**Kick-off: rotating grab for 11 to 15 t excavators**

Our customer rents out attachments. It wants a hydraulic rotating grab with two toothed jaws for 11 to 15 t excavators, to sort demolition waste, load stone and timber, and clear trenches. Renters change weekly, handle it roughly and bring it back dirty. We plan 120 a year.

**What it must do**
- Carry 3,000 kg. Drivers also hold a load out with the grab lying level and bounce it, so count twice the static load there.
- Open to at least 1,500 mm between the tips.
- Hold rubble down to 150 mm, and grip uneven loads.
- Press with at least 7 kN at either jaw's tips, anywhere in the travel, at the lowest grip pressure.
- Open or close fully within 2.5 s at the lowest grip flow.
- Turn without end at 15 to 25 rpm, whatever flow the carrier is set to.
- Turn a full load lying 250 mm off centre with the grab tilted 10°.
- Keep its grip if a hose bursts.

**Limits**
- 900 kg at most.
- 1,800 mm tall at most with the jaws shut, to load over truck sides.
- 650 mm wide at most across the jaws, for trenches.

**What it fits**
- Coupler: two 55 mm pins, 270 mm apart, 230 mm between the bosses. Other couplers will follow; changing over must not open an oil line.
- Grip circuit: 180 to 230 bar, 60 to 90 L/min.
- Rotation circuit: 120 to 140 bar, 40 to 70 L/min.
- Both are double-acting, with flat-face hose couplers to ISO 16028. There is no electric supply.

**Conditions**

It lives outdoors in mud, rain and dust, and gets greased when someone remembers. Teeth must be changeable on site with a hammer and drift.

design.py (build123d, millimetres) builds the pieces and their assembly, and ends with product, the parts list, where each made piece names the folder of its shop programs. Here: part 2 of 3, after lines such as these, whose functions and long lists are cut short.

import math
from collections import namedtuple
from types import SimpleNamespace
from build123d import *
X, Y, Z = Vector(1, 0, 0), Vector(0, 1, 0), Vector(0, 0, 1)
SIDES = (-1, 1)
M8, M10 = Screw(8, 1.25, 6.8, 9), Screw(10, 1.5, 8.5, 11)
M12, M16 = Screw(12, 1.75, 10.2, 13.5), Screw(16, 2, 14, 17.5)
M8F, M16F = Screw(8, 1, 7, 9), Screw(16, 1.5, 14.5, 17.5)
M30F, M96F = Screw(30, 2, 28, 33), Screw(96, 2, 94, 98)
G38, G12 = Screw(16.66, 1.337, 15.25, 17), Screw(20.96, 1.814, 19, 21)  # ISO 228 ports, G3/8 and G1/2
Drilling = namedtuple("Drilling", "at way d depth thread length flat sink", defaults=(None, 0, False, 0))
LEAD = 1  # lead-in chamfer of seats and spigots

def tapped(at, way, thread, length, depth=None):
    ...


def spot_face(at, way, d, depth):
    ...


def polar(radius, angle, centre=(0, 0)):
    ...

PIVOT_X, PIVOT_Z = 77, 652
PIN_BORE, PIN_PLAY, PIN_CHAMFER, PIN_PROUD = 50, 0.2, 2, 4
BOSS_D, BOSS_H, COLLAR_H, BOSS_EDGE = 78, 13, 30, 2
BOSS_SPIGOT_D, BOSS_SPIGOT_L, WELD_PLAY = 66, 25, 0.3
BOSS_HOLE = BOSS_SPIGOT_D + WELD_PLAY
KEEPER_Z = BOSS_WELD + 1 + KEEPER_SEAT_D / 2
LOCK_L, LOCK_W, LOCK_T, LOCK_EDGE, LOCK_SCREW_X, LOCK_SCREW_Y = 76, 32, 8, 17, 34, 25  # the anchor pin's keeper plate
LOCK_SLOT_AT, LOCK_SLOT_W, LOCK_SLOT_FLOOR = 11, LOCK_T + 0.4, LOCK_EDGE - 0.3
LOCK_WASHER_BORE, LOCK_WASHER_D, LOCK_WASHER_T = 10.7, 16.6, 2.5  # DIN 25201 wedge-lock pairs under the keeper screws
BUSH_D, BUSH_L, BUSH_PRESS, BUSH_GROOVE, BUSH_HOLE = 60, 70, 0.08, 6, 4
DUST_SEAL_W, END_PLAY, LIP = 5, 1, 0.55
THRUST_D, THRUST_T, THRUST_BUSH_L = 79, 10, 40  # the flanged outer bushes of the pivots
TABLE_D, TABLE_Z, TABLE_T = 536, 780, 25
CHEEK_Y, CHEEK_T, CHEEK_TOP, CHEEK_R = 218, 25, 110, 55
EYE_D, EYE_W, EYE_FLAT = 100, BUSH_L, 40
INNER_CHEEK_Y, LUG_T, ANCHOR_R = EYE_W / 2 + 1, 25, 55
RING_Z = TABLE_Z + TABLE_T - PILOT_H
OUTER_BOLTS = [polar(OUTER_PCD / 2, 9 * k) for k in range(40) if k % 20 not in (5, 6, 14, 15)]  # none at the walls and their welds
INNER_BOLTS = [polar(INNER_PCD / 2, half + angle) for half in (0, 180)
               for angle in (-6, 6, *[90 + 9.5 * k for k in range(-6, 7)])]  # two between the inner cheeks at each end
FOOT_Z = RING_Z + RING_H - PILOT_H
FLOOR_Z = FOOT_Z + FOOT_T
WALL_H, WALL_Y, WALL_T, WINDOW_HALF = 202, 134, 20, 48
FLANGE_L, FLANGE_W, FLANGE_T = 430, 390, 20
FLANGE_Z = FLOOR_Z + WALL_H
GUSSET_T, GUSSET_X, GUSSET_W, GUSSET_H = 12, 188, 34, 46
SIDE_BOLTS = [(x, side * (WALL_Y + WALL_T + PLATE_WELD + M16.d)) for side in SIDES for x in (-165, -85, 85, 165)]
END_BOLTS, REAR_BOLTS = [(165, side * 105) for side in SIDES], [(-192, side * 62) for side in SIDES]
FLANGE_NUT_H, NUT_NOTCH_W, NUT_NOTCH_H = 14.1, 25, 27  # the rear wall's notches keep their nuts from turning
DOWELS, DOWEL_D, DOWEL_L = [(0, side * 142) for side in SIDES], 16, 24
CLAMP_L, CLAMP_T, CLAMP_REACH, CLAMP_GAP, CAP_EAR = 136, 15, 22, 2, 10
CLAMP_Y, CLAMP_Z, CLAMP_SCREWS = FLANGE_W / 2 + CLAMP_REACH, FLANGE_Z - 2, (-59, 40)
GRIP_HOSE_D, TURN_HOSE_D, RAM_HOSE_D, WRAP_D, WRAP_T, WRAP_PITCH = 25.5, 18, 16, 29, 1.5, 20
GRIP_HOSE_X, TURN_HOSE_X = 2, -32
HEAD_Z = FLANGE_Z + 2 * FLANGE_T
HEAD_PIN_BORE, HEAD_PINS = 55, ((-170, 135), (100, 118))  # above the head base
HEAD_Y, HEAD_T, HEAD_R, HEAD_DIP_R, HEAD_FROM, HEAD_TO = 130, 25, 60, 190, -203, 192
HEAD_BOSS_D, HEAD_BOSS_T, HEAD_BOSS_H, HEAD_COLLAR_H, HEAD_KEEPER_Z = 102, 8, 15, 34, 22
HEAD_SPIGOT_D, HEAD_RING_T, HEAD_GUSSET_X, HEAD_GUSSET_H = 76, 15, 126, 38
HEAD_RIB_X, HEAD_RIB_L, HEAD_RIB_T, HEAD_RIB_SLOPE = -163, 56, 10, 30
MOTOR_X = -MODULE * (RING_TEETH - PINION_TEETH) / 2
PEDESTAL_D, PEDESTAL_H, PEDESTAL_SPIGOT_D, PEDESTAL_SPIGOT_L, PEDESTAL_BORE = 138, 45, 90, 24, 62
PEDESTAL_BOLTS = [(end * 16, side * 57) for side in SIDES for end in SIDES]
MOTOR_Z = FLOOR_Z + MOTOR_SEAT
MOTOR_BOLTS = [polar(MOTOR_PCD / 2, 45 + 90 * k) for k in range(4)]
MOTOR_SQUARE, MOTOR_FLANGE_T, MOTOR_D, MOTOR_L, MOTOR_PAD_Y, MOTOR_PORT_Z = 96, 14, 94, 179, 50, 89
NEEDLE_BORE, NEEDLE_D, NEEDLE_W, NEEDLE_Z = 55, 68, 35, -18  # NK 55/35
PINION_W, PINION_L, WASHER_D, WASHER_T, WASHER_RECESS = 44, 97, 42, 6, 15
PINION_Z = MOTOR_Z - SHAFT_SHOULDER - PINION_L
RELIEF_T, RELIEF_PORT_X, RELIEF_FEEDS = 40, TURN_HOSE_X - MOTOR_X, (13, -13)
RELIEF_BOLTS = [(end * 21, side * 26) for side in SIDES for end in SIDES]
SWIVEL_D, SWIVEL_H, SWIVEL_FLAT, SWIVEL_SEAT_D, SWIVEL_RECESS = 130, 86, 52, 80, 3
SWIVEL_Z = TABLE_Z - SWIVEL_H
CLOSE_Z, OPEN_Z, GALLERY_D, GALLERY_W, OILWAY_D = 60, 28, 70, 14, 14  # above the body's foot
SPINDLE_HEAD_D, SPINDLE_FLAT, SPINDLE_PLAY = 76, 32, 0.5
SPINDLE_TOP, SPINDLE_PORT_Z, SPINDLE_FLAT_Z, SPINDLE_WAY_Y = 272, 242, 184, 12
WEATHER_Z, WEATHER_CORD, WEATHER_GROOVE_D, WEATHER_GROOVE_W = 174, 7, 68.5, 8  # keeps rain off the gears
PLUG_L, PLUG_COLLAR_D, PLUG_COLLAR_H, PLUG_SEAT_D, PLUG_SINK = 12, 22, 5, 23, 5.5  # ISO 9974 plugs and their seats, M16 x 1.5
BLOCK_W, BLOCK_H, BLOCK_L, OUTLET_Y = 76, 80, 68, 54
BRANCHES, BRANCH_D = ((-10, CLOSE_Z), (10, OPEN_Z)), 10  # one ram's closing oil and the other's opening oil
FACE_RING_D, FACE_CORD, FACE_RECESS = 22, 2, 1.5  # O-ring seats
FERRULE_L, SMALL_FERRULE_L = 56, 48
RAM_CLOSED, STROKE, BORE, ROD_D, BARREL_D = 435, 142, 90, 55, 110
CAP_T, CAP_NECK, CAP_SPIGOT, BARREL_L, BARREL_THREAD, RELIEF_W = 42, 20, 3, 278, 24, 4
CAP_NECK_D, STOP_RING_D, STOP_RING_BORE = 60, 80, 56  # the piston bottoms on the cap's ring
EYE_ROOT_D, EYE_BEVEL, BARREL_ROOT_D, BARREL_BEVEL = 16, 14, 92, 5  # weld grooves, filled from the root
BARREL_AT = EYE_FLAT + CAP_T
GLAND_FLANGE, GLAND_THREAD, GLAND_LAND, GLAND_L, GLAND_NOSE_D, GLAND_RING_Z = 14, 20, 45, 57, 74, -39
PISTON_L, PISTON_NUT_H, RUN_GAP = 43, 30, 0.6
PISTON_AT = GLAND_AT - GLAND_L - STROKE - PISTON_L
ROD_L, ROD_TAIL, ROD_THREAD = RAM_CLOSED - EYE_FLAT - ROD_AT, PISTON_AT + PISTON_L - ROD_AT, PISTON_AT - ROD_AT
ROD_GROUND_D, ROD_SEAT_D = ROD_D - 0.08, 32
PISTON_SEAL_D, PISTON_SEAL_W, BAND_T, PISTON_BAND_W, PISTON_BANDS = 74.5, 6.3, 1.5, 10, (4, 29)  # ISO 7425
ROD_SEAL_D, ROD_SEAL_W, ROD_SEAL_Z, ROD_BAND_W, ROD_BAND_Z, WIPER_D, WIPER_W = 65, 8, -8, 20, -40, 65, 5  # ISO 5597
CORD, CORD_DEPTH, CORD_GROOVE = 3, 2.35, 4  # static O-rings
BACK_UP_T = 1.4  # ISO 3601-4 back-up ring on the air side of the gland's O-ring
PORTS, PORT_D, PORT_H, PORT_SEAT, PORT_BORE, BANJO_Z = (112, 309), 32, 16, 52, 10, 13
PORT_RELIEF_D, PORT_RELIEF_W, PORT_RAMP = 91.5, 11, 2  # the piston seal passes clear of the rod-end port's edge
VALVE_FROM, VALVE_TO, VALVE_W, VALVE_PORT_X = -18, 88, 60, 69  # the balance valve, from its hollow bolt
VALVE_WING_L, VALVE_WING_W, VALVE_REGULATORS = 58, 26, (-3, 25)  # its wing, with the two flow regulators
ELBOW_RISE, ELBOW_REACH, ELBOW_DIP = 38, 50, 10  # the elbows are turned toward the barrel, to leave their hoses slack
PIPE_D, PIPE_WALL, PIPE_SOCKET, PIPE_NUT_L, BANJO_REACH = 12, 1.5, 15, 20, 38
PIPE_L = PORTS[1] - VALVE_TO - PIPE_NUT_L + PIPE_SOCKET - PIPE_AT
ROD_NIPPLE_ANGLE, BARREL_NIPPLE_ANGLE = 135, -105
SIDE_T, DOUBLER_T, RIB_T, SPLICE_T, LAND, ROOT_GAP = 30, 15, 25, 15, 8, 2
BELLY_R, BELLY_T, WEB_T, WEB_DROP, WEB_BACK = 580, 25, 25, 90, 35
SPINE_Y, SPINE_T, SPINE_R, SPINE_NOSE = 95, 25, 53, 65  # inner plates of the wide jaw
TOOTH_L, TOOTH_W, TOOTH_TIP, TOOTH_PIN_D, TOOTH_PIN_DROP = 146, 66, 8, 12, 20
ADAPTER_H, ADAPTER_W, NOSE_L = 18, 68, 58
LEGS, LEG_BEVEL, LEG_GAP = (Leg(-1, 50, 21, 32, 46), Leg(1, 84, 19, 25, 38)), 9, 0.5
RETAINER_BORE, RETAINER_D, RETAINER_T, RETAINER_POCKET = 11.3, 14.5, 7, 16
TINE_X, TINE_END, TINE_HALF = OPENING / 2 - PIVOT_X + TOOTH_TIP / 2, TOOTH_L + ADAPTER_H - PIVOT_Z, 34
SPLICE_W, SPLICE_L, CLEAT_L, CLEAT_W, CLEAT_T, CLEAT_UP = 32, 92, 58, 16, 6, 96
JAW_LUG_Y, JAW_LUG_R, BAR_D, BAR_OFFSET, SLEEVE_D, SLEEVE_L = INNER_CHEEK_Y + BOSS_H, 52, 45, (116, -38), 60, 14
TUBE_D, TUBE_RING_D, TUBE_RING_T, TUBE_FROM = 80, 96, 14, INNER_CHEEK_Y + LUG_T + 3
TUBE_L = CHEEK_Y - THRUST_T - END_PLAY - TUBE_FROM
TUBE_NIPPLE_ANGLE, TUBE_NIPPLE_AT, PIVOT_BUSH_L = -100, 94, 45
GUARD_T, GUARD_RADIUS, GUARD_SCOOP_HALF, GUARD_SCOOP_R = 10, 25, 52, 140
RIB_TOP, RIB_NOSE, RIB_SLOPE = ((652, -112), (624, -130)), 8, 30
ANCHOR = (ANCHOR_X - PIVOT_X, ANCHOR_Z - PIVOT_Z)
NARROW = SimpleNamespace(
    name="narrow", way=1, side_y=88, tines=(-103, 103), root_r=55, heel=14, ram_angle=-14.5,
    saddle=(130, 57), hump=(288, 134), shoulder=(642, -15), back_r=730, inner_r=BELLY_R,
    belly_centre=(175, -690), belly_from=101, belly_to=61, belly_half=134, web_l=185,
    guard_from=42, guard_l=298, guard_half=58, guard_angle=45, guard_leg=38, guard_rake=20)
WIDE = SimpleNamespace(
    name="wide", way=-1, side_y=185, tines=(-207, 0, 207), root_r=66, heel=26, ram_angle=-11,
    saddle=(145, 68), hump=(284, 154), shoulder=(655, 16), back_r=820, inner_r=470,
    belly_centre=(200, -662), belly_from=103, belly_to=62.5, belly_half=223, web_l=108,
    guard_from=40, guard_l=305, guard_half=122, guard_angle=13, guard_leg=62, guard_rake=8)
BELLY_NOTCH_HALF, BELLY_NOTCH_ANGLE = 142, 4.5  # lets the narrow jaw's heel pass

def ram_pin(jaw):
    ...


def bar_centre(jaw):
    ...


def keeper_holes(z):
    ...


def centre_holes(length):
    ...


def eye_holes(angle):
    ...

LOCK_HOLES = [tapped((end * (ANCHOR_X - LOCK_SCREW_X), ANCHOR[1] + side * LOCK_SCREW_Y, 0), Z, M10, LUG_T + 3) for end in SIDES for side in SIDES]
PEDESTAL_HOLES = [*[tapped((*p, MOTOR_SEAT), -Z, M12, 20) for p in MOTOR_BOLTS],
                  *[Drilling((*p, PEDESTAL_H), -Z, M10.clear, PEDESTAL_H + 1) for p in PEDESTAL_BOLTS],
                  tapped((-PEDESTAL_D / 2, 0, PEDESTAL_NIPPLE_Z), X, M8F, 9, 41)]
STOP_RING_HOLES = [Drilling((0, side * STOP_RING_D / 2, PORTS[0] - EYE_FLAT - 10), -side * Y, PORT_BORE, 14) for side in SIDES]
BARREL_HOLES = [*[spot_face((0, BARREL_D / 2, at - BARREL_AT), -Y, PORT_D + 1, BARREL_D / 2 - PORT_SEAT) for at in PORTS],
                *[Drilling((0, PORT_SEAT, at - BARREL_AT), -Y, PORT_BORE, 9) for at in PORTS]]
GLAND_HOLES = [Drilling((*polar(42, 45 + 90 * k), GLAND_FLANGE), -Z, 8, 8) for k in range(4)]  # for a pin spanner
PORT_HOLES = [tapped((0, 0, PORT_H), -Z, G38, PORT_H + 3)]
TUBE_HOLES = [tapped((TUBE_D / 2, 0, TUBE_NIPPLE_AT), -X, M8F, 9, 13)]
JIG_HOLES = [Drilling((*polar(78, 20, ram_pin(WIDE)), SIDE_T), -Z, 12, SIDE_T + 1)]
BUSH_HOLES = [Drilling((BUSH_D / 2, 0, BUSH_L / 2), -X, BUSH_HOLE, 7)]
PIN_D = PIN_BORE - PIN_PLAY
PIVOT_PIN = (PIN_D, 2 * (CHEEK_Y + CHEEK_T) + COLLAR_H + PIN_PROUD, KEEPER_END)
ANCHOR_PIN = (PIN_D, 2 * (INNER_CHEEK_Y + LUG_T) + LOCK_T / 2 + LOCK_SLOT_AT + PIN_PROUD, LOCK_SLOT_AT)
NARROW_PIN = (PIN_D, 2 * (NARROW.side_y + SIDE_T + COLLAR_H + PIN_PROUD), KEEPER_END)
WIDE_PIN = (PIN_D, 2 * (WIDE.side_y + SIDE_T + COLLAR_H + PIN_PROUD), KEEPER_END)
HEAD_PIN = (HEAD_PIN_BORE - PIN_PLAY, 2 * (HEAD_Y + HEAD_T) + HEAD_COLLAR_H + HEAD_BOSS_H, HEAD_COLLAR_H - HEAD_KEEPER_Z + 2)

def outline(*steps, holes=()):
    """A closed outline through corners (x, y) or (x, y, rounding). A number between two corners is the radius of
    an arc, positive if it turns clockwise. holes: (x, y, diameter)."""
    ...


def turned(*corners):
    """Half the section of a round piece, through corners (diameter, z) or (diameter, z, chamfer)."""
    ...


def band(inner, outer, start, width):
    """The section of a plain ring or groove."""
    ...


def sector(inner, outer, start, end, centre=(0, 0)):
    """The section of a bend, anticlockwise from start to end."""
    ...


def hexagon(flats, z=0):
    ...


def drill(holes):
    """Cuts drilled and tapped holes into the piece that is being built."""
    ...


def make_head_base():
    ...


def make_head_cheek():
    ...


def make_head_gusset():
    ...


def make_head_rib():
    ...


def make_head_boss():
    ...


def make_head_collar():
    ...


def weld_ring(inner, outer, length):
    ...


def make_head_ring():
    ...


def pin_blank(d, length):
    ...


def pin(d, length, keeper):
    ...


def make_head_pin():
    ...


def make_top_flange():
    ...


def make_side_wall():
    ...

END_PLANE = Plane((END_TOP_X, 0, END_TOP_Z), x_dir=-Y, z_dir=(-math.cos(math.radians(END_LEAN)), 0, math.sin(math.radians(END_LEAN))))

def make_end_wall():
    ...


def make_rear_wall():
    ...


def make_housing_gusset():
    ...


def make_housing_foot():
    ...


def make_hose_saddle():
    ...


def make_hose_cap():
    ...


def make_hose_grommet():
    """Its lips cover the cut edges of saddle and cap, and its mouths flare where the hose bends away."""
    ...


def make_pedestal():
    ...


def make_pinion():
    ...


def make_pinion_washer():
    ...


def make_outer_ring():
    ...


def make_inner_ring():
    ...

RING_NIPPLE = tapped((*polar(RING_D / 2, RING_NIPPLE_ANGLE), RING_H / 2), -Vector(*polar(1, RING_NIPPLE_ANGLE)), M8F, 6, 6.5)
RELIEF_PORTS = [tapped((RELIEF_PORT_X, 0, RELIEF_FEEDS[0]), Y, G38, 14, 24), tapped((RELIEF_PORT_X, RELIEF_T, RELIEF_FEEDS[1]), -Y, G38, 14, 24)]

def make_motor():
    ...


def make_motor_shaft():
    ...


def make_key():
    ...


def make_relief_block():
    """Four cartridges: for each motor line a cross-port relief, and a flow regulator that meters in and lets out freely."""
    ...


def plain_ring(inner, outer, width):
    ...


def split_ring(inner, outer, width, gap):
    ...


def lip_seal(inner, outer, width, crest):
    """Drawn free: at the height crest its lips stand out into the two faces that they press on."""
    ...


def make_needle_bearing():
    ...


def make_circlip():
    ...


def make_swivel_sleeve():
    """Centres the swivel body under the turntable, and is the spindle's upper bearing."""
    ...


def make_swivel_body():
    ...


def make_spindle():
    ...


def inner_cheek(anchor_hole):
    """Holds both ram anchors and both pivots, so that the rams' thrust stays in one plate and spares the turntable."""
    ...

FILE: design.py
def make_inner_cheek():
    return inner_cheek(BOSS_HOLE)


def make_keeper_cheek():
    """The far inner cheek. Flat keeper plates hold the anchor pins, so that the ram hoses can sweep past their ends."""
    with BuildPart() as cheek:
        add(inner_cheek(PIN_BORE))
        drill(LOCK_HOLES)
    return cheek.part


def make_keeper_plate():
    with BuildPart() as plate:
        with BuildSketch():
            with Locations((LOCK_EDGE + LOCK_W / 2, 0)):
                RectangleRounded(LOCK_W, LOCK_L, 4)
            with Locations([(LOCK_SCREW_X, side * LOCK_SCREW_Y) for side in SIDES]):
                Circle(M10.clear / 2, mode=Mode.SUBTRACT)
        extrude(amount=LOCK_T)
    return plate.part


def boss_section(height):
    return turned((PIN_BORE, -BOSS_SPIGOT_L, LEAD), (BOSS_SPIGOT_D, -BOSS_SPIGOT_L, LEAD), (BOSS_SPIGOT_D, 0), (BOSS_D, 0),
                  (BOSS_D, height, BOSS_EDGE), (PIN_BORE, height, LEAD))


def make_pin_boss():
    with BuildPart() as boss:
        revolve(boss_section(BOSS_H))
    return boss.part


def make_pin_collar():
    with BuildPart() as collar:
        revolve(boss_section(COLLAR_H))
        drill(keeper_holes(KEEPER_Z))
    return collar.part


def make_pivot_pin():
    return pin(*PIVOT_PIN)


def make_anchor_pin():
    d, length, slot = ANCHOR_PIN
    with BuildPart() as bar:
        add(pin_blank(d, length))
        with Locations((LOCK_SLOT_FLOOR, 0, slot)):
            Box(d, d, LOCK_SLOT_W, align=(Align.MIN, Align.CENTER, Align.CENTER), mode=Mode.SUBTRACT)
        drill(centre_holes(length))
    return bar.part


def make_narrow_ram_pin():
    return pin(*NARROW_PIN)


def make_wide_ram_pin():
    return pin(*WIDE_PIN)


def bush_section(length):
    outside = BUSH_D + BUSH_PRESS
    return turned((PIN_BORE, 0, LEAD), (outside, 0, LEAD), (outside, length, LEAD), (PIN_BORE, length, LEAD))


def make_pivot_bush():
    with BuildPart() as bush:
        revolve(bush_section(PIVOT_BUSH_L))
    return bush.part


def make_bush():
    groove = (BUSH_L - BUSH_GROOVE) / 2
    with BuildPart() as bush:
        revolve(bush_section(BUSH_L))
        revolve(band(BUSH_D - 2, BUSH_D + 2, groove, BUSH_GROOVE), mode=Mode.SUBTRACT)  # leads the grease to the hole
        drill(BUSH_HOLES)
    return bush.part


def make_thrust_bush():
    """Its flange takes the jaw's side thrust, holds the dust seal, and is greased by what purges past the lip."""
    outside, pocket = BUSH_D + BUSH_PRESS, THRUST_T - DUST_SEAL_W
    with BuildPart() as bush:
        revolve(turned((PIN_BORE, -THRUST_BUSH_L, LEAD), (outside, -THRUST_BUSH_L, LEAD), (outside, 0, 0.6), (THRUST_D, 0, 0.5),
                       (THRUST_D, THRUST_T, BOSS_EDGE), (BUSH_D, THRUST_T, 0.5), (BUSH_D, pocket, 0.6), (PIN_BORE, pocket, LEAD)))
    return bush.part


def make_dust_seal():
    return lip_seal(PIN_D, BUSH_D, DUST_SEAL_W, DUST_SEAL_W / 2)


# ================================================================ rams
def ram_eye(nipple_angle):
    with BuildPart() as eye:
        revolve(turned((BUSH_D, -EYE_W / 2, LEAD), (EYE_D, -EYE_W / 2, BOSS_EDGE), (EYE_D, EYE_W / 2, BOSS_EDGE), (BUSH_D, EYE_W / 2, LEAD)))
        split(bisect_by=Plane.YZ.offset(EYE_FLAT), keep=Keep.BOTTOM)
        drill(eye_holes(nipple_angle))
    return eye.part


def make_ram_eye():
    return ram_eye(ROD_NIPPLE_ANGLE)


def make_barrel_eye():
    """Greased from below, between the open jaws."""
    return ram_eye(BARREL_NIPPLE_ANGLE)


def cap_section():
    spigot, stop = CAP_T + CAP_SPIGOT, PISTON_AT - EYE_FLAT
    return turned((0, 0), (EYE_ROOT_D, 0), (CAP_NECK_D, EYE_BEVEL), (CAP_NECK_D, CAP_NECK, 2), (BARREL_D, CAP_NECK, 3), (BARREL_D, CAP_T - BARREL_BEVEL),
                  (BARREL_ROOT_D, CAP_T), (BORE - 0.2, CAP_T), (BORE - 0.2, spigot, LEAD), (STOP_RING_D, spigot), (STOP_RING_D, stop, 0.5),
                  (STOP_RING_BORE, stop, 0.5), (STOP_RING_BORE, CAP_T), (0, CAP_T))


def make_ram_cap():
    """The spigot backs the barrel's weld. The ring round the piston nut is the open stop; its cross holes let the oil in."""
    with BuildPart() as cap:
        revolve(cap_section())
        drill(STOP_RING_HOLES)
    return cap.part


def barrel_blank():
    thread, relief = BARREL_L - BARREL_THREAD, BARREL_L - BARREL_THREAD - RELIEF_W
    with BuildPart() as barrel:
        revolve(turned((BORE, 0, 0.3), (BARREL_ROOT_D, 0), (BARREL_D, BARREL_BEVEL), (BARREL_D, BARREL_L, LEAD), (M96F.d, BARREL_L), (M96F.d, thread),
                       (M96F.d + 0.5, thread), (M96F.d + 0.5, relief), (BORE + 3, relief), (BORE, relief - 4)))
    return barrel.part


def port_relief(bore):
    """Corners (diameter, z) of the shallow groove at the rod-end port, with its ramps run out to the diameter bore."""
    middle, half, ramp = PORTS[1] - BARREL_AT, PORT_RELIEF_W / 2, PORT_RAMP * (PORT_RELIEF_D - bore) / (PORT_RELIEF_D - BORE)
    return [(bore, middle + half + ramp), (PORT_RELIEF_D, middle + half), (PORT_RELIEF_D, middle - half), (bore, middle - half - ramp)]


def make_barrel():
    with BuildPart() as barrel:
        add(barrel_blank())
        revolve(turned(*port_relief(BORE - 1)), mode=Mode.SUBTRACT)
        drill(BARREL_HOLES)
    return barrel.part


def port_section():
    return turned((0, 0), (PORT_D, 0, LEAD), (PORT_D, PORT_H, LEAD), (0, PORT_H))


def make_ram_port():
    with BuildPart() as port:
        revolve(port_section())
        drill(PORT_HOLES)
    return port.part


def make_rod():
    seat, relief = ROD_SEAT_D - 0.06, M30F.d - 3
    with BuildPart() as rod:
        revolve(turned((0, 0), (M30F.d, 0, 1.5), (M30F.d, ROD_THREAD), (relief, ROD_THREAD), (relief, ROD_THREAD + RELIEF_W),
                       (M30F.d, ROD_THREAD + RELIEF_W), (seat, ROD_THREAD + RELIEF_W + 3), (seat, ROD_TAIL), (ROD_D - 2, ROD_TAIL),
                       (ROD_GROUND_D, ROD_TAIL + 3), (ROD_GROUND_D, ROD_L - EYE_BEVEL), (EYE_ROOT_D, ROD_L), (0, ROD_L)))
    return rod.part


def make_piston():
    outside = BORE - RUN_GAP
    with BuildPart() as piston:
        revolve(turned((ROD_SEAT_D, 0, 0.5), (outside, 0, LEAD), (outside, PISTON_L, LEAD), (ROD_SEAT_D, PISTON_L, 0.5)))
        revolve(band(PISTON_SEAL_D, BORE, (PISTON_L - PISTON_SEAL_W) / 2, PISTON_SEAL_W), mode=Mode.SUBTRACT)
        for z in PISTON_BANDS:
            revolve(band(BORE - 2 * BAND_T, BORE, z, PISTON_BAND_W), mode=Mode.SUBTRACT)
        revolve(band(M30F.d, ROD_SEAT_D + 2 * CORD_DEPTH, (PISTON_L - CORD_GROOVE) / 2, CORD_GROOVE), mode=Mode.SUBTRACT)
    return piston.part


def make_gland():
    inside, land, wiper = ROD_D + RUN_GAP, BORE - 0.1, GLAND_FLANGE - WIPER_W
    with BuildPart() as gland:
        revolve(turned((inside, -GLAND_L, LEAD), (GLAND_NOSE_D, -GLAND_L, LEAD), (GLAND_NOSE_D, -GLAND_LAND), (land, -GLAND_LAND, LEAD),
                       (land, -GLAND_THREAD), (M96F.d, -GLAND_THREAD, 1.5), (M96F.d, 0), (BARREL_D, 0), (BARREL_D, GLAND_FLANGE, BOSS_EDGE),
                       (WIPER_D, GLAND_FLANGE, 0.5), (WIPER_D, wiper), (inside, wiper)))
        revolve(band(M96F.d - 3, M96F.d, -RELIEF_W, RELIEF_W), mode=Mode.SUBTRACT)
        revolve(band(BORE - 2 * CORD_DEPTH, BORE, GLAND_RING_Z - CORD_GROOVE / 2, CORD_GROOVE + BACK_UP_T), mode=Mode.SUBTRACT)
        revolve(band(ROD_D, ROD_SEAL_D, ROD_SEAL_Z, ROD_SEAL_W), mode=Mode.SUBTRACT)
        revolve(band(ROD_D, ROD_D + 2 * BAND_T, ROD_BAND_Z, ROD_BAND_W), mode=Mode.SUBTRACT)
        drill(GLAND_HOLES)
    return gland.part


def make_ram_pipe():
    return plain_ring(PIPE_D - 2 * PIPE_WALL, PIPE_D, PIPE_L)


def pipe_union(x):
    """Adds a 12 L cutting-ring union (ISO 8434-1), with its mouth at x, to the fitting that is being built."""
    face = Plane((x, 0, BANJO_Z), x_dir=Y, z_dir=-X)
    revolve(face * band(0, 18, 0, PIPE_NUT_L + 10), Axis(face.origin, X))
    extrude(face * hexagon(22), PIPE_SOCKET)
    drill([spot_face(face.origin, -X, PIPE_D, PIPE_SOCKET)])


VALVE_PORTS = [tapped((VALVE_PORT_X, side * VALVE_W / 2, BANJO_Z), -side * Y, G38, 14, 21) for side in SIDES]  # opening, closing


def make_balance_valve():
    """Sold sealed and set, in its own body. Closing oil flows freely to the pipe and is held there; opening oil passes to the
    hollow bolt, and pilots the valve open. A flow regulator at each inlet, ahead of check and pilot, meters in and lets out freely."""
    opening, closing = (Vector(VALVE_PORT_X, side * 12, BANJO_Z) for side in SIDES)
    bolt, union = Vector(0, 0, BANJO_Z), Vector(VALVE_TO, 0, BANJO_Z)
    cartridge = Plane((VALVE_PORT_X / 2, VALVE_W / 2, BANJO_Z), x_dir=X, z_dir=Y)
    wing = Plane((0, -VALVE_W / 2 - VALVE_WING_W, BANJO_Z), x_dir=X, z_dir=-Y)
    with BuildPart() as valve:
        with Locations((VALVE_FROM, 0, 0)):
            Box(VALVE_TO - VALVE_FROM, VALVE_W, 2 * BANJO_Z, align=(Align.MIN, Align.CENTER, Align.MIN))
        with Locations((VALVE_FROM, -VALVE_W / 2, 0)):
            Box(VALVE_WING_L, VALVE_WING_W, 2 * BANJO_Z, align=(Align.MIN, Align.MAX, Align.MIN))
        revolve(turned((0, -STUD_L), (G38.d, -STUD_L, LEAD), (G38.d, 0), (0, 0)))
        extrude(hexagon(22, 2 * BANJO_Z), 6)
        for flats, height in ((22, 14), (13, 30)):
            extrude(cartridge * hexagon(flats), height)
        for x in VALVE_REGULATORS:
            extrude(wing * Pos(x, 0) * hexagon(22), 10)
        pipe_union(VALVE_TO + PIPE_NUT_L)
        drill(VALVE_PORTS)
        # Only the two main ways are drawn, without poppet, check, pilot and regulators
        for start, end in ((opening, bolt), (closing, union), (union - 3 * X, union + PIPE_NUT_L * X), (-STUD_L * Z, bolt + 6 * Z)):
            drill([Drilling(start, (end - start).normalized(), PORT_BORE + (start.Z < 0), (end - start).length)])
    return valve.part


def make_piston_seal():
    return lip_seal(PISTON_SEAL_D, BORE, PISTON_SEAL_W, PISTON_SEAL_W / 2)


def make_piston_band():
    return split_ring(BORE - 2 * BAND_T, BORE - 0.08, PISTON_BAND_W, 3)


def make_rod_seal():
    return lip_seal(ROD_GROUND_D, ROD_SEAL_D, ROD_SEAL_W, 2)


def make_rod_band():
    return split_ring(ROD_D + 0.04, ROD_D + 2 * BAND_T, ROD_BAND_W, 4)


def make_back_up_ring():
    return split_ring(BORE - 2 * CORD_DEPTH, BORE, BACK_UP_T, 1)  # its scarf joint is drawn as a square cut


def make_wiper():
    return lip_seal(ROD_GROUND_D, WIPER_D, WIPER_W, WIPER_W - 2)


# ================================================================ jaws
def belly_point(jaw, depth, angle):
    return polar(BELLY_R + depth, angle, jaw.belly_centre)


def heel_point(jaw, x, depth):
    return (x, jaw.belly_centre[1] + math.sqrt((BELLY_R + depth) ** 2 - (x - jaw.belly_centre[0]) ** 2))


def leg_seats():
    """What is cut from a tine's end for the adapter's legs."""
    with BuildSketch(mode=Mode.PRIVATE) as seats:
        for leg in LEGS:
            root, tip, outside, top = (*[TINE_X + leg.way * x for x in (leg.root - LEG_GAP, leg.tip - LEG_GAP, 80)], TINE_END + leg.length + ROOT_GAP)
            add(outline((root, TINE_END), (tip, top, ROOT_GAP), (outside, top), (outside, TINE_END)))
    return seats.sketch


def side_plate(jaw):
    seat, start, end = BELLY_T + 0.2, jaw.belly_from + 0.1, jaw.belly_to - 0.1  # the recess for the belly plate
    x, y = ram_pin(jaw)
    step = [belly_point(jaw, 0, end)] if jaw is NARROW else []
    with BuildPart() as plate:
        extrude(outline((0, jaw.root_r), -jaw.root_r, (-jaw.root_r, 0), -jaw.root_r, (0, -jaw.root_r), (jaw.heel, -jaw.root_r, 10),
                        (*heel_point(jaw, jaw.heel, 0), 20), BELLY_R, belly_point(jaw, 0, start), belly_point(jaw, seat, start),
                        BELLY_R + seat, belly_point(jaw, seat, end), *step, jaw.inner_r, (TINE_X - TINE_HALF, TINE_END),
                        (TINE_X + TINE_HALF, TINE_END), -jaw.back_r, (*jaw.shoulder, 110), (*jaw.hump, 70), (*jaw.saddle, 220),
                        holes=[(0, 0, TUBE_D + WELD_PLAY), (x, y, BOSS_HOLE)]), SIDE_T)
        extrude(leg_seats(), SIDE_T, mode=Mode.SUBTRACT)
        if jaw is WIDE:
            drill(JIG_HOLES)
    return plate.part


def make_narrow_side_plate():
    return side_plate(NARROW)


def make_wide_side_plate():
    return side_plate(WIDE)


def make_centre_tine():
    x, y = ram_pin(WIDE)
    web_end, web_foot = x - WEB_BACK + WIDE.web_l + ROOT_GAP, y - WEB_DROP - WEB_T
    with BuildPart() as tine:
        extrude(outline((x - WEB_BACK, web_foot), (x - WEB_BACK, web_foot - 6), WIDE.inner_r, (TINE_X - TINE_HALF, TINE_END),
                        (TINE_X + TINE_HALF, TINE_END), -WIDE.back_r, (675, -15, 40), (web_end, -15, 20), (web_end, web_foot, ROOT_GAP),
                        holes=[(*bar_centre(WIDE), BAR_D + WELD_PLAY)]), SIDE_T)
        extrude(leg_seats(), SIDE_T, mode=Mode.SUBTRACT)
    return tine.part


def make_spine_plate():
    """Leads the wide jaw's ram thrust straight from the ram pin to the pivot."""
    (x, y), seat = ram_pin(WIDE), BELLY_T + 0.2
    web_end, web_top = x - WEB_BACK - ROOT_GAP, y - WEB_DROP
    with BuildPart() as plate:
        extrude(outline((0, SPINE_R), -SPINE_R, polar(SPINE_R, 210), -SPINE_R, polar(SPINE_R, -28), heel_point(WIDE, 130, seat), BELLY_R + seat,
                        belly_point(WIDE, seat, WIDE.belly_to), (web_end, web_top - WEB_T + LAND), (web_end, web_top, ROOT_GAP),
                        (x + SPINE_NOSE, web_top), (x + SPINE_NOSE, y + 55, 50), (290, 132, 70), (*WIDE.saddle, 220),
                        holes=[(0, 0, TUBE_D + WELD_PLAY), (x, y, BOSS_HOLE)]), SPINE_T)
    return plate.part


def tine_doubler(jaw, land, foot, point, notch, crest, corner, holes=()):
    with BuildPart() as doubler:
        extrude(outline(*point, jaw.inner_r + land, (TINE_X - foot[0], TINE_END), (TINE_X + foot[1], TINE_END),
                        -(jaw.back_r - LAND), (*corner, 25), (*crest, 25), (*notch, 30), holes=holes), DOUBLER_T)
    return doubler.part


def make_narrow_doubler():
    """Laps over the adapter's legs, and is plug-welded beside them."""
    point = [belly_point(NARROW, depth, NARROW.belly_to - 0.2) for depth in (BELLY_T, 2)]
    return tine_doubler(NARROW, 2, (TINE_HALF - 2, TINE_HALF - LAND), point, (598, -101), (616, -66), (660, -66), [(TINE_X + 8, TINE_END + 18, 12)])


def make_wide_doubler():
    """Ends between the adapter's legs."""
    return tine_doubler(WIDE, LAND, [leg.root - LEG_GAP for leg in LEGS], [(474, -115, 2)], (606, -76), (634, -38), (672, -38))


def make_root_doubler():
    root, seat = NARROW.root_r - 4, BELLY_T + 0.4
    with BuildPart() as doubler:
        extrude(outline((0, root), -root, (-root, 0), -root, (0, -root), (NARROW.heel + 4, -root, 10),
                        (*heel_point(NARROW, NARROW.heel + 4, seat), 12), BELLY_R + seat, heel_point(NARROW, 295, seat),
                        (332, -42, 42), (140, 58, 20), holes=[(0, 0, TUBE_D + WELD_PLAY)]), DOUBLER_T)
    return doubler.part


def make_narrow_rib():
    foot = TINE_END + SPLICE_L
    with BuildPart() as rib:
        extrude(outline((TINE_X - 18, foot), (TINE_X + 26, foot), (TINE_X + 26, foot + 24, 20), (686, -174, 4), (644, -174, 4)), RIB_T)
    return rib.part


def wide_rib_outline():
    foot = TINE_END + SPLICE_L
    return outline((TINE_X - 20, foot), (TINE_X + 12, foot), -830, *[(*corner, 6) for corner in RIB_TOP], 800)


def make_wide_rib():
    start, end = (Vector(*corner, RIB_NOSE) for corner in RIB_TOP)
    with BuildPart() as rib:
        extrude(wide_rib_outline(), RIB_T)
        split(bisect_by=Plane(start, z_dir=Z.rotate(Axis((0, 0, 0), end - start), RIB_SLOPE)), keep=Keep.BOTTOM)
    return rib.part


def make_mirrored_rib():
    with BuildPart() as rib:
        mirror(make_wide_rib(), Plane.XY.offset(RIB_T / 2))
    return rib.part


def make_splice_bar():
    with BuildPart() as bar:
        extrude(outline((-SPLICE_W / 2, 0), (SPLICE_W / 2, 0), (SPLICE_W / 2, SPLICE_L, 6), (-SPLICE_W / 2, SPLICE_L, 6)), SPLICE_T)
    return bar.part


def make_cleat():
    with BuildPart() as cleat:
        with BuildSketch():
            RectangleRounded(CLEAT_L, CLEAT_W, 3)
        extrude(amount=CLEAT_T)
    return cleat.part

def belly(jaw):
    """Rolled about an axis along y, starting flat at the heel."""
    centre, sweep = (0, -BELLY_R), jaw.belly_from - jaw.belly_to
    with BuildPart() as plate:
        extrude(Plane.XZ * sector(BELLY_R, BELLY_R + BELLY_T, 90 - sweep, 90, centre), jaw.belly_half, both=True)
        if jaw is WIDE:
            notch = sector(BELLY_R - 1, BELLY_R + BELLY_T + 1, 90 - BELLY_NOTCH_ANGLE, 91, centre)
            extrude(Plane.XZ * notch, BELLY_NOTCH_HALF, both=True, mode=Mode.SUBTRACT)
    return plate.part


def make_narrow_belly():
    return belly(NARROW)


def make_wide_belly():
    return belly(WIDE)


def web(jaw):
    with BuildPart() as plate:
        Box(jaw.web_l, 2 * jaw.side_y, WEB_T, align=(Align.MIN, Align.CENTER, Align.MIN))
    return plate.part


def make_narrow_web():
    return web(NARROW)


def make_wide_web():
    return web(WIDE)


def make_jaw_lug():
    x, y = BAR_OFFSET
    with BuildPart() as lug:
        extrude(outline((-WEB_BACK + LAND, -WEB_DROP), (x + 34, -WEB_DROP), (x + 38, y + 38, 36), (JAW_LUG_R + 12, 8, 25),
                        polar(JAW_LUG_R, 40), -JAW_LUG_R, polar(JAW_LUG_R, 195),
                        holes=[(0, 0, BOSS_HOLE), (x, y, BAR_D + WELD_PLAY)]), LUG_T)
    return lug.part


def cross_bar(jaw):
    with BuildPart() as bar:
        Cylinder(BAR_D / 2, 2 * jaw.side_y)
    return bar.part


def make_narrow_bar():
    return cross_bar(NARROW)


def make_wide_bar():
    return cross_bar(WIDE)


def make_bar_sleeve():
    return weld_ring(BAR_D, SLEEVE_D, SLEEVE_L)


def make_pivot_tube():
    with BuildPart() as tube:
        revolve(turned((BUSH_D, 0, LEAD), (TUBE_D, 0, LEAD), (TUBE_D, TUBE_L, LEAD), (BUSH_D, TUBE_L, LEAD)))
        drill(TUBE_HOLES)
    return tube.part


def make_tube_ring():
    return weld_ring(TUBE_D, TUBE_RING_D, TUBE_RING_T)


def guard_leg(jaw):
    """Where the guard's +y flange leaves its bend."""
    return Pos(0, jaw.guard_half, -GUARD_RADIUS) * Rot(-jaw.guard_angle, 0, 0) * Pos(0, 0, GUARD_RADIUS)


def guard_scoop():
    """The hollow in the narrow guard's inner end."""
    end = NARROW.guard_rake - NARROW.guard_l / 2
    return outline((end, GUARD_SCOOP_HALF), GUARD_SCOOP_R, (end, -GUARD_SCOOP_HALF))


def guard(jaw):
    foot, top = jaw.guard_l / 2, jaw.guard_l / 2 - jaw.guard_rake
    with BuildPart() as cover:
        Box(2 * top, jaw.guard_half, GUARD_T, align=(Align.CENTER, Align.MIN, Align.MIN))
        bend = sector(GUARD_RADIUS, GUARD_RADIUS + GUARD_T, 90 - jaw.guard_angle, 90, (jaw.guard_half, -GUARD_RADIUS))
        extrude(Plane.YZ * bend, top, both=True)
        extrude(guard_leg(jaw) * outline((-top, 0), (top, 0), (foot, jaw.guard_leg), (-foot, jaw.guard_leg)), GUARD_T)
        mirror(about=Plane.XZ)
        if jaw is NARROW:
            extrude(guard_scoop(), GUARD_T, mode=Mode.SUBTRACT)
    return cover.part


def make_narrow_guard():
    return guard(NARROW)


def make_wide_guard():
    return guard(WIDE)


def nose_section(play):
    return Plane.XZ * outline((-21 - play, 0), (-8 - play, -NOSE_L - play, 4), (8 + play, -NOSE_L - play, 4), (21 + play, 0))


NOSE_HALF = 21
TOOTH_PIN_HOLE = spot_face((0, -TOOTH_W / 2, -TOOTH_PIN_DROP), Y, TOOTH_PIN_D + 0.2, TOOTH_W)


def adapter_leg(leg):
    """Let into the tine's edge; both sides of its inner face are bevelled for the weld."""
    half = SIDE_T / 2
    with BuildPart() as strap:
        for z, inner, outer in ((0, leg.root, ADAPTER_W / 2), (leg.length, leg.tip, leg.back)):
            side = [(inner, half - LEG_BEVEL), (inner + LEG_BEVEL - 2, half), (outer, half)]
            with BuildSketch(Plane.XY.offset(ADAPTER_H + z)):
                add(outline(*[(leg.way * x, y) for x, y in side], *[(leg.way * x, -y) for x, y in reversed(side)]))
        loft(ruled=True)
        drill([spot_face((leg.way * leg.back, 0, ADAPTER_H + 22), -leg.way * X, 14, leg.back - ADAPTER_W / 2 + 1)])
    return strap.part


def make_adapter():
    with BuildPart() as adapter:
        with BuildSketch():
            RectangleRounded(ADAPTER_W, ADAPTER_W, 6)
        extrude(amount=ADAPTER_H)
        chamfer(adapter.faces().sort_by(Axis.Z)[0].edges(), 2)
        add([adapter_leg(leg) for leg in LEGS])
        extrude(nose_section(0), NOSE_HALF, both=True)
        drill([TOOTH_PIN_HOLE, spot_face((0, NOSE_HALF, -TOOTH_PIN_DROP), -Y, RETAINER_POCKET, RETAINER_T)])
    return adapter.part


def make_tooth():
    half = TOOTH_W / 2
    with BuildPart() as tooth:
        for drop, thick, wide, corner in ((0, TOOTH_W, TOOTH_W, 5), (60, 45, TOOTH_W, 5), (112, 27, TOOTH_W - 2, 4), (TOOTH_L, TOOTH_TIP, TOOTH_W - 4, 3)):
            with BuildSketch(Plane.XY.offset(-drop)):
                RectangleRounded(thick, wide, corner)
        loft(ruled=True)
        extrude(nose_section(0.2), NOSE_HALF + 0.2, both=True, mode=Mode.SUBTRACT)
        for side in SIDES:
            relief = outline((-12, -82, 3), (0, -134, 2), (12, -82, 3))
            extrude(Plane.XZ.offset(side * half) * relief, 3, both=True, mode=Mode.SUBTRACT)
            drill([spot_face((0, side * half, -TOOTH_PIN_DROP), -side * Y, 18, 3), spot_face((side * half, 0, -28), -side * X, 16, 9)])
        drill([TOOTH_PIN_HOLE])
    return tooth.part


def make_tooth_pin():
    """Its tapered end spreads the retainer, which springs into the groove; a drift drives it out over the groove's ramp."""
    end, groove = TOOTH_W / 2 - 1, NOSE_HALF - RETAINER_T
    with BuildPart() as bar:
        revolve(turned((0, -end), (TOOTH_PIN_D - 2, -end), (TOOTH_PIN_D, 3 - end), (TOOTH_PIN_D, groove - 0.5), (RETAINER_BORE, groove),
                       (RETAINER_BORE, NOSE_HALF), (TOOTH_PIN_D, NOSE_HALF + 0.5), (TOOTH_PIN_D, end - 3), (TOOTH_PIN_D - 2, end), (0, end)))
    return bar.part


def make_tooth_retainer():
    return split_ring(RETAINER_BORE, RETAINER_D, RETAINER_T, 20)


# ================================================================ standard parts and hose fittings
def make_cap_screw(thread, length):
    head, key = {8: (13, 6), 10: (16, 8), 12: (18, 10)}[thread.d]
    with BuildPart() as screw:
        revolve(turned((0, -length), (thread.d, -length, 0.6), (thread.d, 0), (head, 0), (head, thread.d, thread.d / 10), (0, thread.d)))
        extrude(hexagon(key, 0.45 * thread.d), thread.d, mode=Mode.SUBTRACT)
    return screw.part


def make_hex_bolt(thread, length):
    flats, head = {10: (16, 6.4), 16: (24, 10)}[thread.d]
    with BuildPart() as bolt:
        revolve(turned((0, -length), (thread.d, -length, 0.6), (thread.d, 0), (0, 0)))
        extrude(hexagon(flats), head)
    return bolt.part


def make_nut(thread, flats, height, insert=0):
    with BuildPart() as nut:
        extrude(hexagon(flats), height)
        if insert:
            revolve(band(0, flats - 2, height, insert))
        Hole(thread.d / 2)
    return nut.part


def make_lock_washer():
    return plain_ring(LOCK_WASHER_BORE, LOCK_WASHER_D, LOCK_WASHER_T)  # the pair as one ring, without cams and teeth


def make_dowel():
    with BuildPart() as dowel:
        revolve(turned((0, 0), (DOWEL_D, 0, 1.6), (DOWEL_D, DOWEL_L, 1.6), (0, DOWEL_L)))
    return dowel.part


def make_o_ring(bore, cord):
    with BuildPart() as ring:
        Torus((bore + cord) / 2, cord / 2)
    return ring.part


def make_plug(thread):
    with BuildPart() as plug:
        # It tightens on its collar; the captive seal ring under the collar is left off
        revolve(turned((0, -PLUG_L), (thread.d, -PLUG_L, 0.6), (thread.d, 0), (PLUG_COLLAR_D, 0), (PLUG_COLLAR_D, PLUG_COLLAR_H, 0.6), (0, PLUG_COLLAR_H)))
        extrude(hexagon(thread.d / 2, PLUG_COLLAR_H), -7, mode=Mode.SUBTRACT)
    return plug.part


NIPPLE_THREAD, STUD_L, COUPLER_GRIP, COUPLER_SWELL = 5.5, 12, 30, 12


def make_grease_nipple():
    with BuildPart() as nipple:
        revolve(turned((0, -NIPPLE_THREAD), (M8F.d, -NIPPLE_THREAD, 0.5), (M8F.d, 3), (4.5, 5), (4.5, 7), (6.5, 8), (6.5, 9.5), (4, 11), (0, 11)))
        extrude(hexagon(9), 3.5)
    return nipple.part


def make_hose_end(thread, hose, length):
    with BuildPart() as end:
        revolve(turned((0, -STUD_L), (thread.d, -STUD_L, LEAD), (thread.d, 16), (hose + 5, 16, LEAD), (hose + 5, length, LEAD), (0, length)))
        extrude(hexagon(round(thread.d + 5.5)), 11)
        Hole(thread.d * 0.3)
    return end.part


def make_banjo():
    with BuildPart() as banjo:
        revolve(turned((0, -STUD_L), (G38.d, -STUD_L, LEAD), (G38.d, 0), (28, 0, 2), (28, 2 * BANJO_Z - 2, 2), (0, 2 * BANJO_Z - 2)))
        extrude(hexagon(22, 2 * BANJO_Z - 2), 7)
        pipe_union(BANJO_REACH)
        drill([Drilling((0, 0, -STUD_L), Z, 11, STUD_L + BANJO_Z + 6), Drilling((BANJO_REACH, 0, BANJO_Z), -X, PORT_BORE, BANJO_REACH)])
    return banjo.part


def make_hose_elbow():
    """A swept elbow with a swivel nut, on its G3/8 adaptor."""
    bend, tail = 16, Axis((0, 0, ELBOW_RISE), X)
    with BuildPart() as elbow:
        revolve(turned((0, -STUD_L), (G38.d, -STUD_L, LEAD), (G38.d, 9), (0, 9)))
        extrude(hexagon(22), 7)
        extrude(hexagon(22, 9), 12)
        ferrule = turned((0, bend + 4), (RAM_HOSE_D + 5, bend + 4, LEAD), (RAM_HOSE_D + 5, ELBOW_REACH, LEAD), (0, ELBOW_REACH))
        revolve(Plane(tail.position, z_dir=X) * ferrule, tail)
        with BuildLine(Plane.XZ, mode=Mode.PRIVATE) as way:
            FilletPolyline((0, -STUD_L), (0, ELBOW_RISE), (ELBOW_REACH, ELBOW_RISE), radius=bend)
        for d, mode in ((13, Mode.ADD), (9, Mode.SUBTRACT)):
            with BuildSketch(Plane.XY.offset(-STUD_L)):
                Circle(d / 2)
            sweep(path=way.wire(), mode=mode)
    return elbow.part


def make_coupler(hose):
    # ISO 16028 flat-face plug on its crimped ferrule; only its envelope is drawn
    with BuildPart() as coupler:
        revolve(turned((0, COUPLER_GRIP), (hose, COUPLER_GRIP), (hose, 0), (hose + 4, 0, LEAD), (hose + 4, 96, 2), (0, 96)))
        extrude(hexagon(hose + COUPLER_SWELL, COUPLER_GRIP + 1), 12)
        for z in range(46, 92, 12):
            revolve(turned((hose, z), (hose + COUPLER_SWELL, z, 2), (hose + COUPLER_SWELL, z + 9, 2), (hose, z + 9)))
    return coupler.part


# ================================================================ supply hoses: from their ports, through the clamps, to the couplers
RELIEF_AT = Vector(MOTOR_X, MOTOR_PAD_Y, MOTOR_Z + MOTOR_PORT_Z)


def hose_line(points, start, end):
    with BuildLine(mode=Mode.PRIVATE) as line:
        Spline(points, tangents=(start, end), tangent_scalars=(1, 1))
    return line.edges()[0]


def grip_hose(side):
    port = (0, side * (SPINDLE_FLAT + FERRULE_L), SWIVEL_Z + SPINDLE_PORT_Z)
    rise = [(1, 177, 973), (GRIP_HOSE_X, CLAMP_Y - 0.2, CLAMP_Z), (GRIP_HOSE_X - 0.2, CLAMP_Y, CLAMP_Z + CLAMP_T), (-44, 215, 1183), (-117, 212, 1217)]
    lying = HEAD_Z + (GRIP_HOSE_D + COUPLER_SWELL) / 2
    near = [(-236, -204, 1250), (-349, -181, 1252), (-420, -125, 1236), (-434, -55, 1215), (-394, 12, 1191), (-291, 44, 1176),
            (-120, 51, 1177), (45, 58, lying), (75, 58, lying)]
    far = [(-227, 215, 1246), (-311, 161, 1252), (-329, 73, 1243), (-270, -5, 1221), (-119, -9, 1181), (30, 0, lying), (60, 0, lying)]
    return hose_line([port, *[(x, side * y, z) for x, y, z in rise], *(near if side < 0 else far)], side * Y, X)


def turn_hose(side):
    port = RELIEF_AT + Vector(RELIEF_PORTS[side > 0].at) + side * SMALL_FERRULE_L * Y
    clamp = [(TURN_HOSE_X, side * (CLAMP_Y - 0.3), CLAMP_Z), (TURN_HOSE_X - 0.3, side * CLAMP_Y, CLAMP_Z + CLAMP_T)]
    lying = HEAD_Z + (TURN_HOSE_D + COUPLER_SWELL) / 2
    near = [(TURN_HOSE_X, -130, 996), (-33, -187, 1017), *clamp, (-67, -215, 1155), (-153, -207, 1176), (-259, -189, 1173), (-313, -160, 1161),
            (-333, -105, 1150), (-308, -54, 1143), (-256, -32, 1144), (-120, -51, 1172), (0, -50, lying), (30, -50, lying)]
    far = [(TURN_HOSE_X, 189, 1011), *clamp, (-67, 221, 1156), (-148, 226, 1177), (-242, 223, 1166), (-289, 149, 1148), (-243, 72, 1150),
           (-114, 79, 1170), (0, 97, lying), (30, 97, lying)]
    return hose_line([port, *(near if side < 0 else far)], side * Y, X)


def spiral_wrap(hose):
    """A plastic strip wound round a hose."""
    step, across, rails = WRAP_PITCH / 8, Z, [[], [], [], []]
    corners = [(WRAP_D / 2 - depth, along * (WRAP_PITCH / 2 - 2)) for depth, along in ((WRAP_T, -1), (0, -0.85), (0, 0.85), (WRAP_T, 1))]
    for k in range(6, int((hose.length - COUPLER_GRIP) / step) - 3):
        here = k * step / hose.length
        way = hose % here
        across = (across - way * across.dot(way)).normalized()
        out = across.rotate(Axis((0, 0, 0), way), 45 * k)
        for rail, (radius, along) in zip(rails, corners):
            rail.append(hose @ (here + along / hose.length) + out * radius)
    faces, starts = [], range(1, len(rails[0]) - 9, 8)
    for k in starts:
        turn = [Edge.make_spline(rail[k:k + 9], [(rail[i + 1] - rail[i - 1]) * 0.555 for i in (k, k + 8)], parameters=list(range(9)), scale=False) for rail in rails]
        faces += [Face.make_surface_from_curves(turn[i - 1], turn[i]) for i in range(4)]
    for k in (starts[0], starts[-1] + 8):
        faces.append(Face.make_surface_from_curves(Edge.make_line(rails[0][k], rails[1][k]), Edge.make_line(rails[3][k], rails[2][k])))
    return Solid(Shell(faces))


def make_near_wrap():
    return spiral_wrap(grip_hose(-1))


def make_far_wrap():
    return spiral_wrap(grip_hose(1))


# ================================================================ places
UPRIGHT, FLIP = Rot(90, 0, 0), Rot(180, 0, 0)
JAWS = (NARROW, WIDE)
TURNS = (Rot(0, 0, 0), Rot(0, 0, 180))


def facing(at, way, x_dir=None):
    return Plane(at, x_dir=x_dir, z_dir=way).location


def mouth(hole):
    """Where a fitting sits on a tapped hole."""
    return facing(hole.at, -hole.way)


def pair(inner, thickness):
    """Two plates, one each side of the middle."""
    return [Pos(0, 0, -inner - thickness), Pos(0, 0, inner)]


def jaw_frame(jaw):
    """At the pivot: x outward, y up, z along the pin."""
    return TURNS[jaw.way < 0] * Pos(PIVOT_X, 0, PIVOT_Z) * UPRIGHT


def ram_frame(jaw):
    """At the anchor pin: x along the ram, y toward its ports."""
    return jaw_frame(jaw) * Pos(*ANCHOR) * Rot(0, 0, jaw.ram_angle)


def on_rams(*stations):
    return [ram_frame(jaw) * Pos(at, 0, 0) * Rot(0, 90, 0) for jaw in JAWS for at in stations]


def in_world(jaw, point, y=0):
    return (jaw.way * (PIVOT_X + point[0]), y, PIVOT_Z + point[1])


def guard_place(jaw):
    slope = math.degrees(math.atan2(jaw.shoulder[1] - jaw.hump[1], jaw.shoulder[0] - jaw.hump[0]))
    rise = -(guard_leg(jaw) * Pos(0, jaw.guard_leg, 0)).position.Z
    return jaw_frame(jaw) * Pos(*jaw.hump) * Rot(0, 0, slope) * Pos(jaw.guard_from + jaw.guard_l / 2, rise) * Rot(-90, 0, 0)


def belly_place(jaw):
    return jaw_frame(jaw) * Pos(*belly_point(jaw, 0, jaw.belly_from)) * Rot(0, 0, jaw.belly_from - 90) * Rot(-90, 0, 0)


def web_place(jaw):
    return jaw_frame(jaw) * Pos(*ram_pin(jaw)) * Pos(-WEB_BACK, -WEB_DROP - WEB_T) * Rot(-90, 0, 0)


def cleat_place(tine):
    with BuildLine(mode=Mode.PRIVATE) as back:
        RadiusArc((TINE_X + TINE_HALF, TINE_END), NARROW.shoulder, -NARROW.back_r)
    centre = back.edges()[0].arc_center
    angle = math.degrees(math.asin((TINE_END + CLEAT_UP - centre.Y) / NARROW.back_r))
    return jaw_frame(NARROW) * Pos(centre.X, centre.Y, tine) * Rot(0, 0, angle) * Pos(NARROW.back_r, 0) * Rot(0, 90, 0)


if __name__ == "__main__":
    narrow, wide = jaw_frame(NARROW), jaw_frame(WIDE)
    head_face, cheek_face, lug_face = HEAD_Y + HEAD_T, CHEEK_Y + CHEEK_T, INNER_CHEEK_Y + LUG_T
    head_collars = [facing((x, side * head_face, HEAD_Z + z), side * Y, Z) for (x, z), side in zip(HEAD_PINS, SIDES)]
    head_bosses = [facing((x, -side * head_face, HEAD_Z + z), -side * Y) for (x, z), side in zip(HEAD_PINS, SIDES)]
    pivot_collars = [facing(in_world(jaw, (0, 0), cheek_face), Y, -Z) for jaw in JAWS]
    locks = [facing(in_world(jaw, ANCHOR, lug_face), Y, -jaw.way * X) for jaw in JAWS]
    lock_seats = [lock * Pos(LOCK_SCREW_X, side * LOCK_SCREW_Y, LOCK_T) for lock in locks for side in SIDES]
    jaw_collars = [facing(in_world(jaw, ram_pin(jaw), side * (jaw.side_y + SIDE_T)), side * Y, (jaw.way * 2, 0, 1))
                   for jaw in JAWS for side in (jaw.way, -jaw.way)]
    pin_bosses = [facing(in_world(jaw, point, -face), -Y) for point, face in (((0, 0), cheek_face), (ANCHOR, lug_face)) for jaw in JAWS]
    jaw_bosses = [jaw_frame(jaw) * facing((*ram_pin(jaw), side * JAW_LUG_Y), -side * Z) for jaw in JAWS for side in SIDES]
    jaw_bosses += [wide * facing((*ram_pin(WIDE), side * (SPINE_Y + SPINE_T)), side * Z) for side in SIDES]
    keepers = [*[place * Pos(0, 0, HEAD_KEEPER_Z) for place in head_collars],
               *[place * Pos(0, 0, KEEPER_Z) for place in pivot_collars + jaw_collars[1:3]]]
    pins = [keeper * Pos(0, 0, size[2]) * FLIP for keeper, size in zip(keepers, [HEAD_PIN] * 2 + [PIVOT_PIN] * 2 + [NARROW_PIN, WIDE_PIN])]
    eyes = [ram_frame(jaw) * place for jaw in JAWS for place in (Pos(0, 0, 0), Pos(RAM_CLOSED, 0, 0) * Rot(0, 180, 0))]
    tubes = [jaw_frame(jaw) * facing(side * TUBE_FROM * Z, side * Z, (*polar(1, TUBE_NIPPLE_ANGLE), 0)) for jaw in JAWS for side in SIDES]
    tube_ends = [tube * end for tube in tubes for end in (FLIP, Pos(0, 0, TUBE_L + THRUST_T))]
    ram_ports = [ram_frame(jaw) * facing((at, PORT_SEAT, 0), Y, way * X) for jaw in JAWS for at, way in zip(PORTS, (1, -1))]
    banjos, valves = ([port * Pos(0, 0, PORT_H) for port in ram_ports[k::2]] for k in (0, 1))
    elbows = [valve * facing(port.at, -port.way, X.rotate(Axis.Y, ELBOW_DIP)) for valve in valves for port in VALVE_PORTS]
    teeth = [Pos(in_world(jaw, (TINE_X, TINE_END - ADAPTER_H), y)) * TURNS[jaw.way < 0] for jaw in JAWS for y in jaw.tines]
    rib_faces = (SIDE_T / 2, WIDE.side_y + SIDE_T + DOUBLER_T, -WIDE.side_y)
    motor, pedestal, swivel, ring = Pos(MOTOR_X, 0, MOTOR_Z), Pos(MOTOR_X, 0, FLOOR_Z), Pos(0, 0, SWIVEL_Z), Pos(0, 0, RING_Z)
    far_cheek, near_cheek = (Pos(0, 0, PIVOT_Z) * UPRIGHT * p for p in pair(INNER_CHEEK_Y, LUG_T))
    blocks = [TURNS[side < 0] * Pos(0, SWIVEL_FLAT, SWIVEL_Z) for side in SIDES]
    clamps = [Pos(0, -CLAMP_Y, CLAMP_Z), Pos(0, CLAMP_Y, CLAMP_Z + CLAMP_T) * FLIP]
    face_rings = [*[block * facing((x, FACE_RECESS / 2, z), Y) for block in blocks for x, z in BRANCHES],
                  *[Pos(RELIEF_AT) * facing((0, FACE_RECESS / 2, z), Y) for z in RELIEF_FEEDS]]
    outlets = [swivel * facing((jaw.way * BLOCK_W / 2, side * (SWIVEL_FLAT + OUTLET_Y), OPEN_Z), jaw.way * X, Z) for jaw in JAWS for side in SIDES]
    sleeves = [jaw_frame(jaw) * facing((*bar_centre(jaw), side * y), side * way * Z)
               for jaw in JAWS for side in SIDES for y, way in ((JAW_LUG_Y, -1), (JAW_LUG_Y + LUG_T, 1))]
    splices = [frame * Pos(TINE_X - 2, TINE_END) * p
               for frame, y in zip([wide] * 3 + [narrow], (*rib_faces[:2], WIDE.side_y - SPLICE_T, NARROW.side_y - SPLICE_T)) for p in pair(y, SPLICE_T)]
    grease_points = [*[eye * mouth(*eye_holes(angle)) for eye, angle in zip(eyes, (BARREL_NIPPLE_ANGLE, ROD_NIPPLE_ANGLE) * 2)],
                     *[tube * mouth(TUBE_HOLES[0]) for tube in tubes],
                     pedestal * mouth(PEDESTAL_HOLES[-1]), ring * mouth(RING_NIPPLE)]
    grip_hoses, turn_hoses = [grip_hose(side) for side in SIDES], [turn_hose(side) for side in SIDES]

    def copies(piece, places):
        return [place * piece for place in places]

    assembly = Compound(children=[
        Pos(0, 0, FOOT_Z) * make_housing_foot(),  # Housing foot-1
        *copies(make_side_wall(), [turn * Pos(0, 0, FLOOR_Z) * UPRIGHT * p for turn in TURNS for p in pair(WALL_Y, WALL_T)]),  # Side wall
        END_PLANE.location * make_end_wall(),  # End wall-1
        TURNS[1] * END_PLANE.location * make_rear_wall(),  # Rear wall-1
        Pos(0, 0, FLANGE_Z) * make_top_flange(),  # Top flange-1
        *copies(make_dowel(), [Pos(*p, FLANGE_Z + FLANGE_T - DOWEL_L / 2) for p in DOWELS]),  # Dowel
        *copies(make_housing_gusset(), [turn * facing((0, WALL_Y + WALL_T, FLANGE_Z), X, Y) * p for turn in TURNS for p in pair(GUSSET_X, GUSSET_T)]),  # Housing gusset
        *copies(make_hose_saddle(), clamps),  # Hose saddle
        *copies(make_hose_cap(), clamps),  # Hose cap
        *copies(make_hose_grommet(), [clamp * Pos(TURN_HOSE_X, 0, 0) for clamp in clamps]),  # Hose grommet
        *copies(make_cap_screw(M8, 25), [c * facing((x, -CLAMP_GAP / 2 - CAP_EAR, CLAMP_T / 2), -Y) for c in clamps for x in CLAMP_SCREWS]),  # Clamp screw
        Pos(0, 0, HEAD_Z - FLANGE_T) * make_head_base(),  # Head base-1
        *copies(make_head_cheek(), [Pos(0, 0, HEAD_Z) * UPRIGHT * p for p in reversed(pair(HEAD_Y, HEAD_T))]),  # Head cheek
        *copies(make_head_gusset(), [turn * facing((0, head_face, HEAD_Z), X, Y) * p for turn in TURNS for p in pair(HEAD_GUSSET_X, GUSSET_T)]),  # Head gusset
        Pos(HEAD_RIB_X, 0, HEAD_Z) * Rot(0, -HEAD_RIB_SLOPE, 0) * make_head_rib(),  # Head rib-1
        *copies(make_head_boss(), head_bosses),  # Head boss
        *copies(make_head_collar(), head_collars),  # Head collar
        *copies(make_head_ring(), [facing((x, side * HEAD_Y, HEAD_Z + z), -side * Y) for side in SIDES for x, z in HEAD_PINS]),  # Head ring
        *copies(make_head_pin(), pins[:2]),  # Head pin
        *copies(make_hex_bolt(M16, 65), [Pos(*p, HEAD_Z) for p in SIDE_BOLTS + REAR_BOLTS]),  # Flange bolt
        *copies(make_nut(M16, 24, FLANGE_NUT_H, 4.8), [Pos(*p, FLANGE_Z) * FLIP for p in SIDE_BOLTS + REAR_BOLTS]),  # Flange nut
        *copies(make_hex_bolt(M16, 40), [Pos(*p, HEAD_Z) for p in END_BOLTS]),  # End bolt
        ring * make_outer_ring(),  # Slewing outer ring-1
        ring * make_inner_ring(),  # Slewing inner ring-1
        *copies(make_cap_screw(M12, 45), [Pos(*p, FLOOR_Z) for p in OUTER_BOLTS] + [Pos(*p, TABLE_Z) * FLIP for p in INNER_BOLTS]),  # Ring screw
        pedestal * make_pedestal(),  # Pedestal-1
        *copies(make_cap_screw(M10, 65), [pedestal * Pos(*p, PEDESTAL_H) for p in PEDESTAL_BOLTS]),  # Pedestal screw
        pedestal * Pos(0, 0, NEEDLE_Z) * make_needle_bearing(),  # Needle bearing-1
        pedestal * Pos(0, 0, NEEDLE_Z + NEEDLE_W) * make_circlip(),  # Circlip-1
        motor * make_motor(),  # Motor-1
        motor * make_motor_shaft(),  # Motor shaft-1
        motor * make_key(),  # Key-1
        *copies(make_cap_screw(M12, 30), [motor * Pos(*p, MOTOR_FLANGE_T) for p in MOTOR_BOLTS]),  # Motor screw
        Pos(MOTOR_X, 0, PINION_Z) * make_pinion(),  # Pinion-1
        Pos(MOTOR_X, 0, PINION_Z + WASHER_RECESS - WASHER_T) * make_pinion_washer(),  # Pinion washer-1
        Pos(MOTOR_X, 0, PINION_Z + WASHER_RECESS - WASHER_T) * FLIP * make_cap_screw(M8, 45),  # Pinion screw-1
        Pos(RELIEF_AT) * make_relief_block(),  # Relief block-1
        *copies(make_cap_screw(M8, 50), [Pos(RELIEF_AT) * facing((x, RELIEF_T, z), Y) for x, z in RELIEF_BOLTS]),  # Relief screw
        swivel * make_swivel_body(),  # Swivel body-1
        swivel * make_swivel_sleeve(),  # Swivel sleeve-1
        swivel * Pos(0, 0, WEATHER_Z) * make_o_ring(WEATHER_GROOVE_D - 0.5, WEATHER_CORD),  # Weather O-ring-1
        swivel * make_spindle(),  # Spindle-1
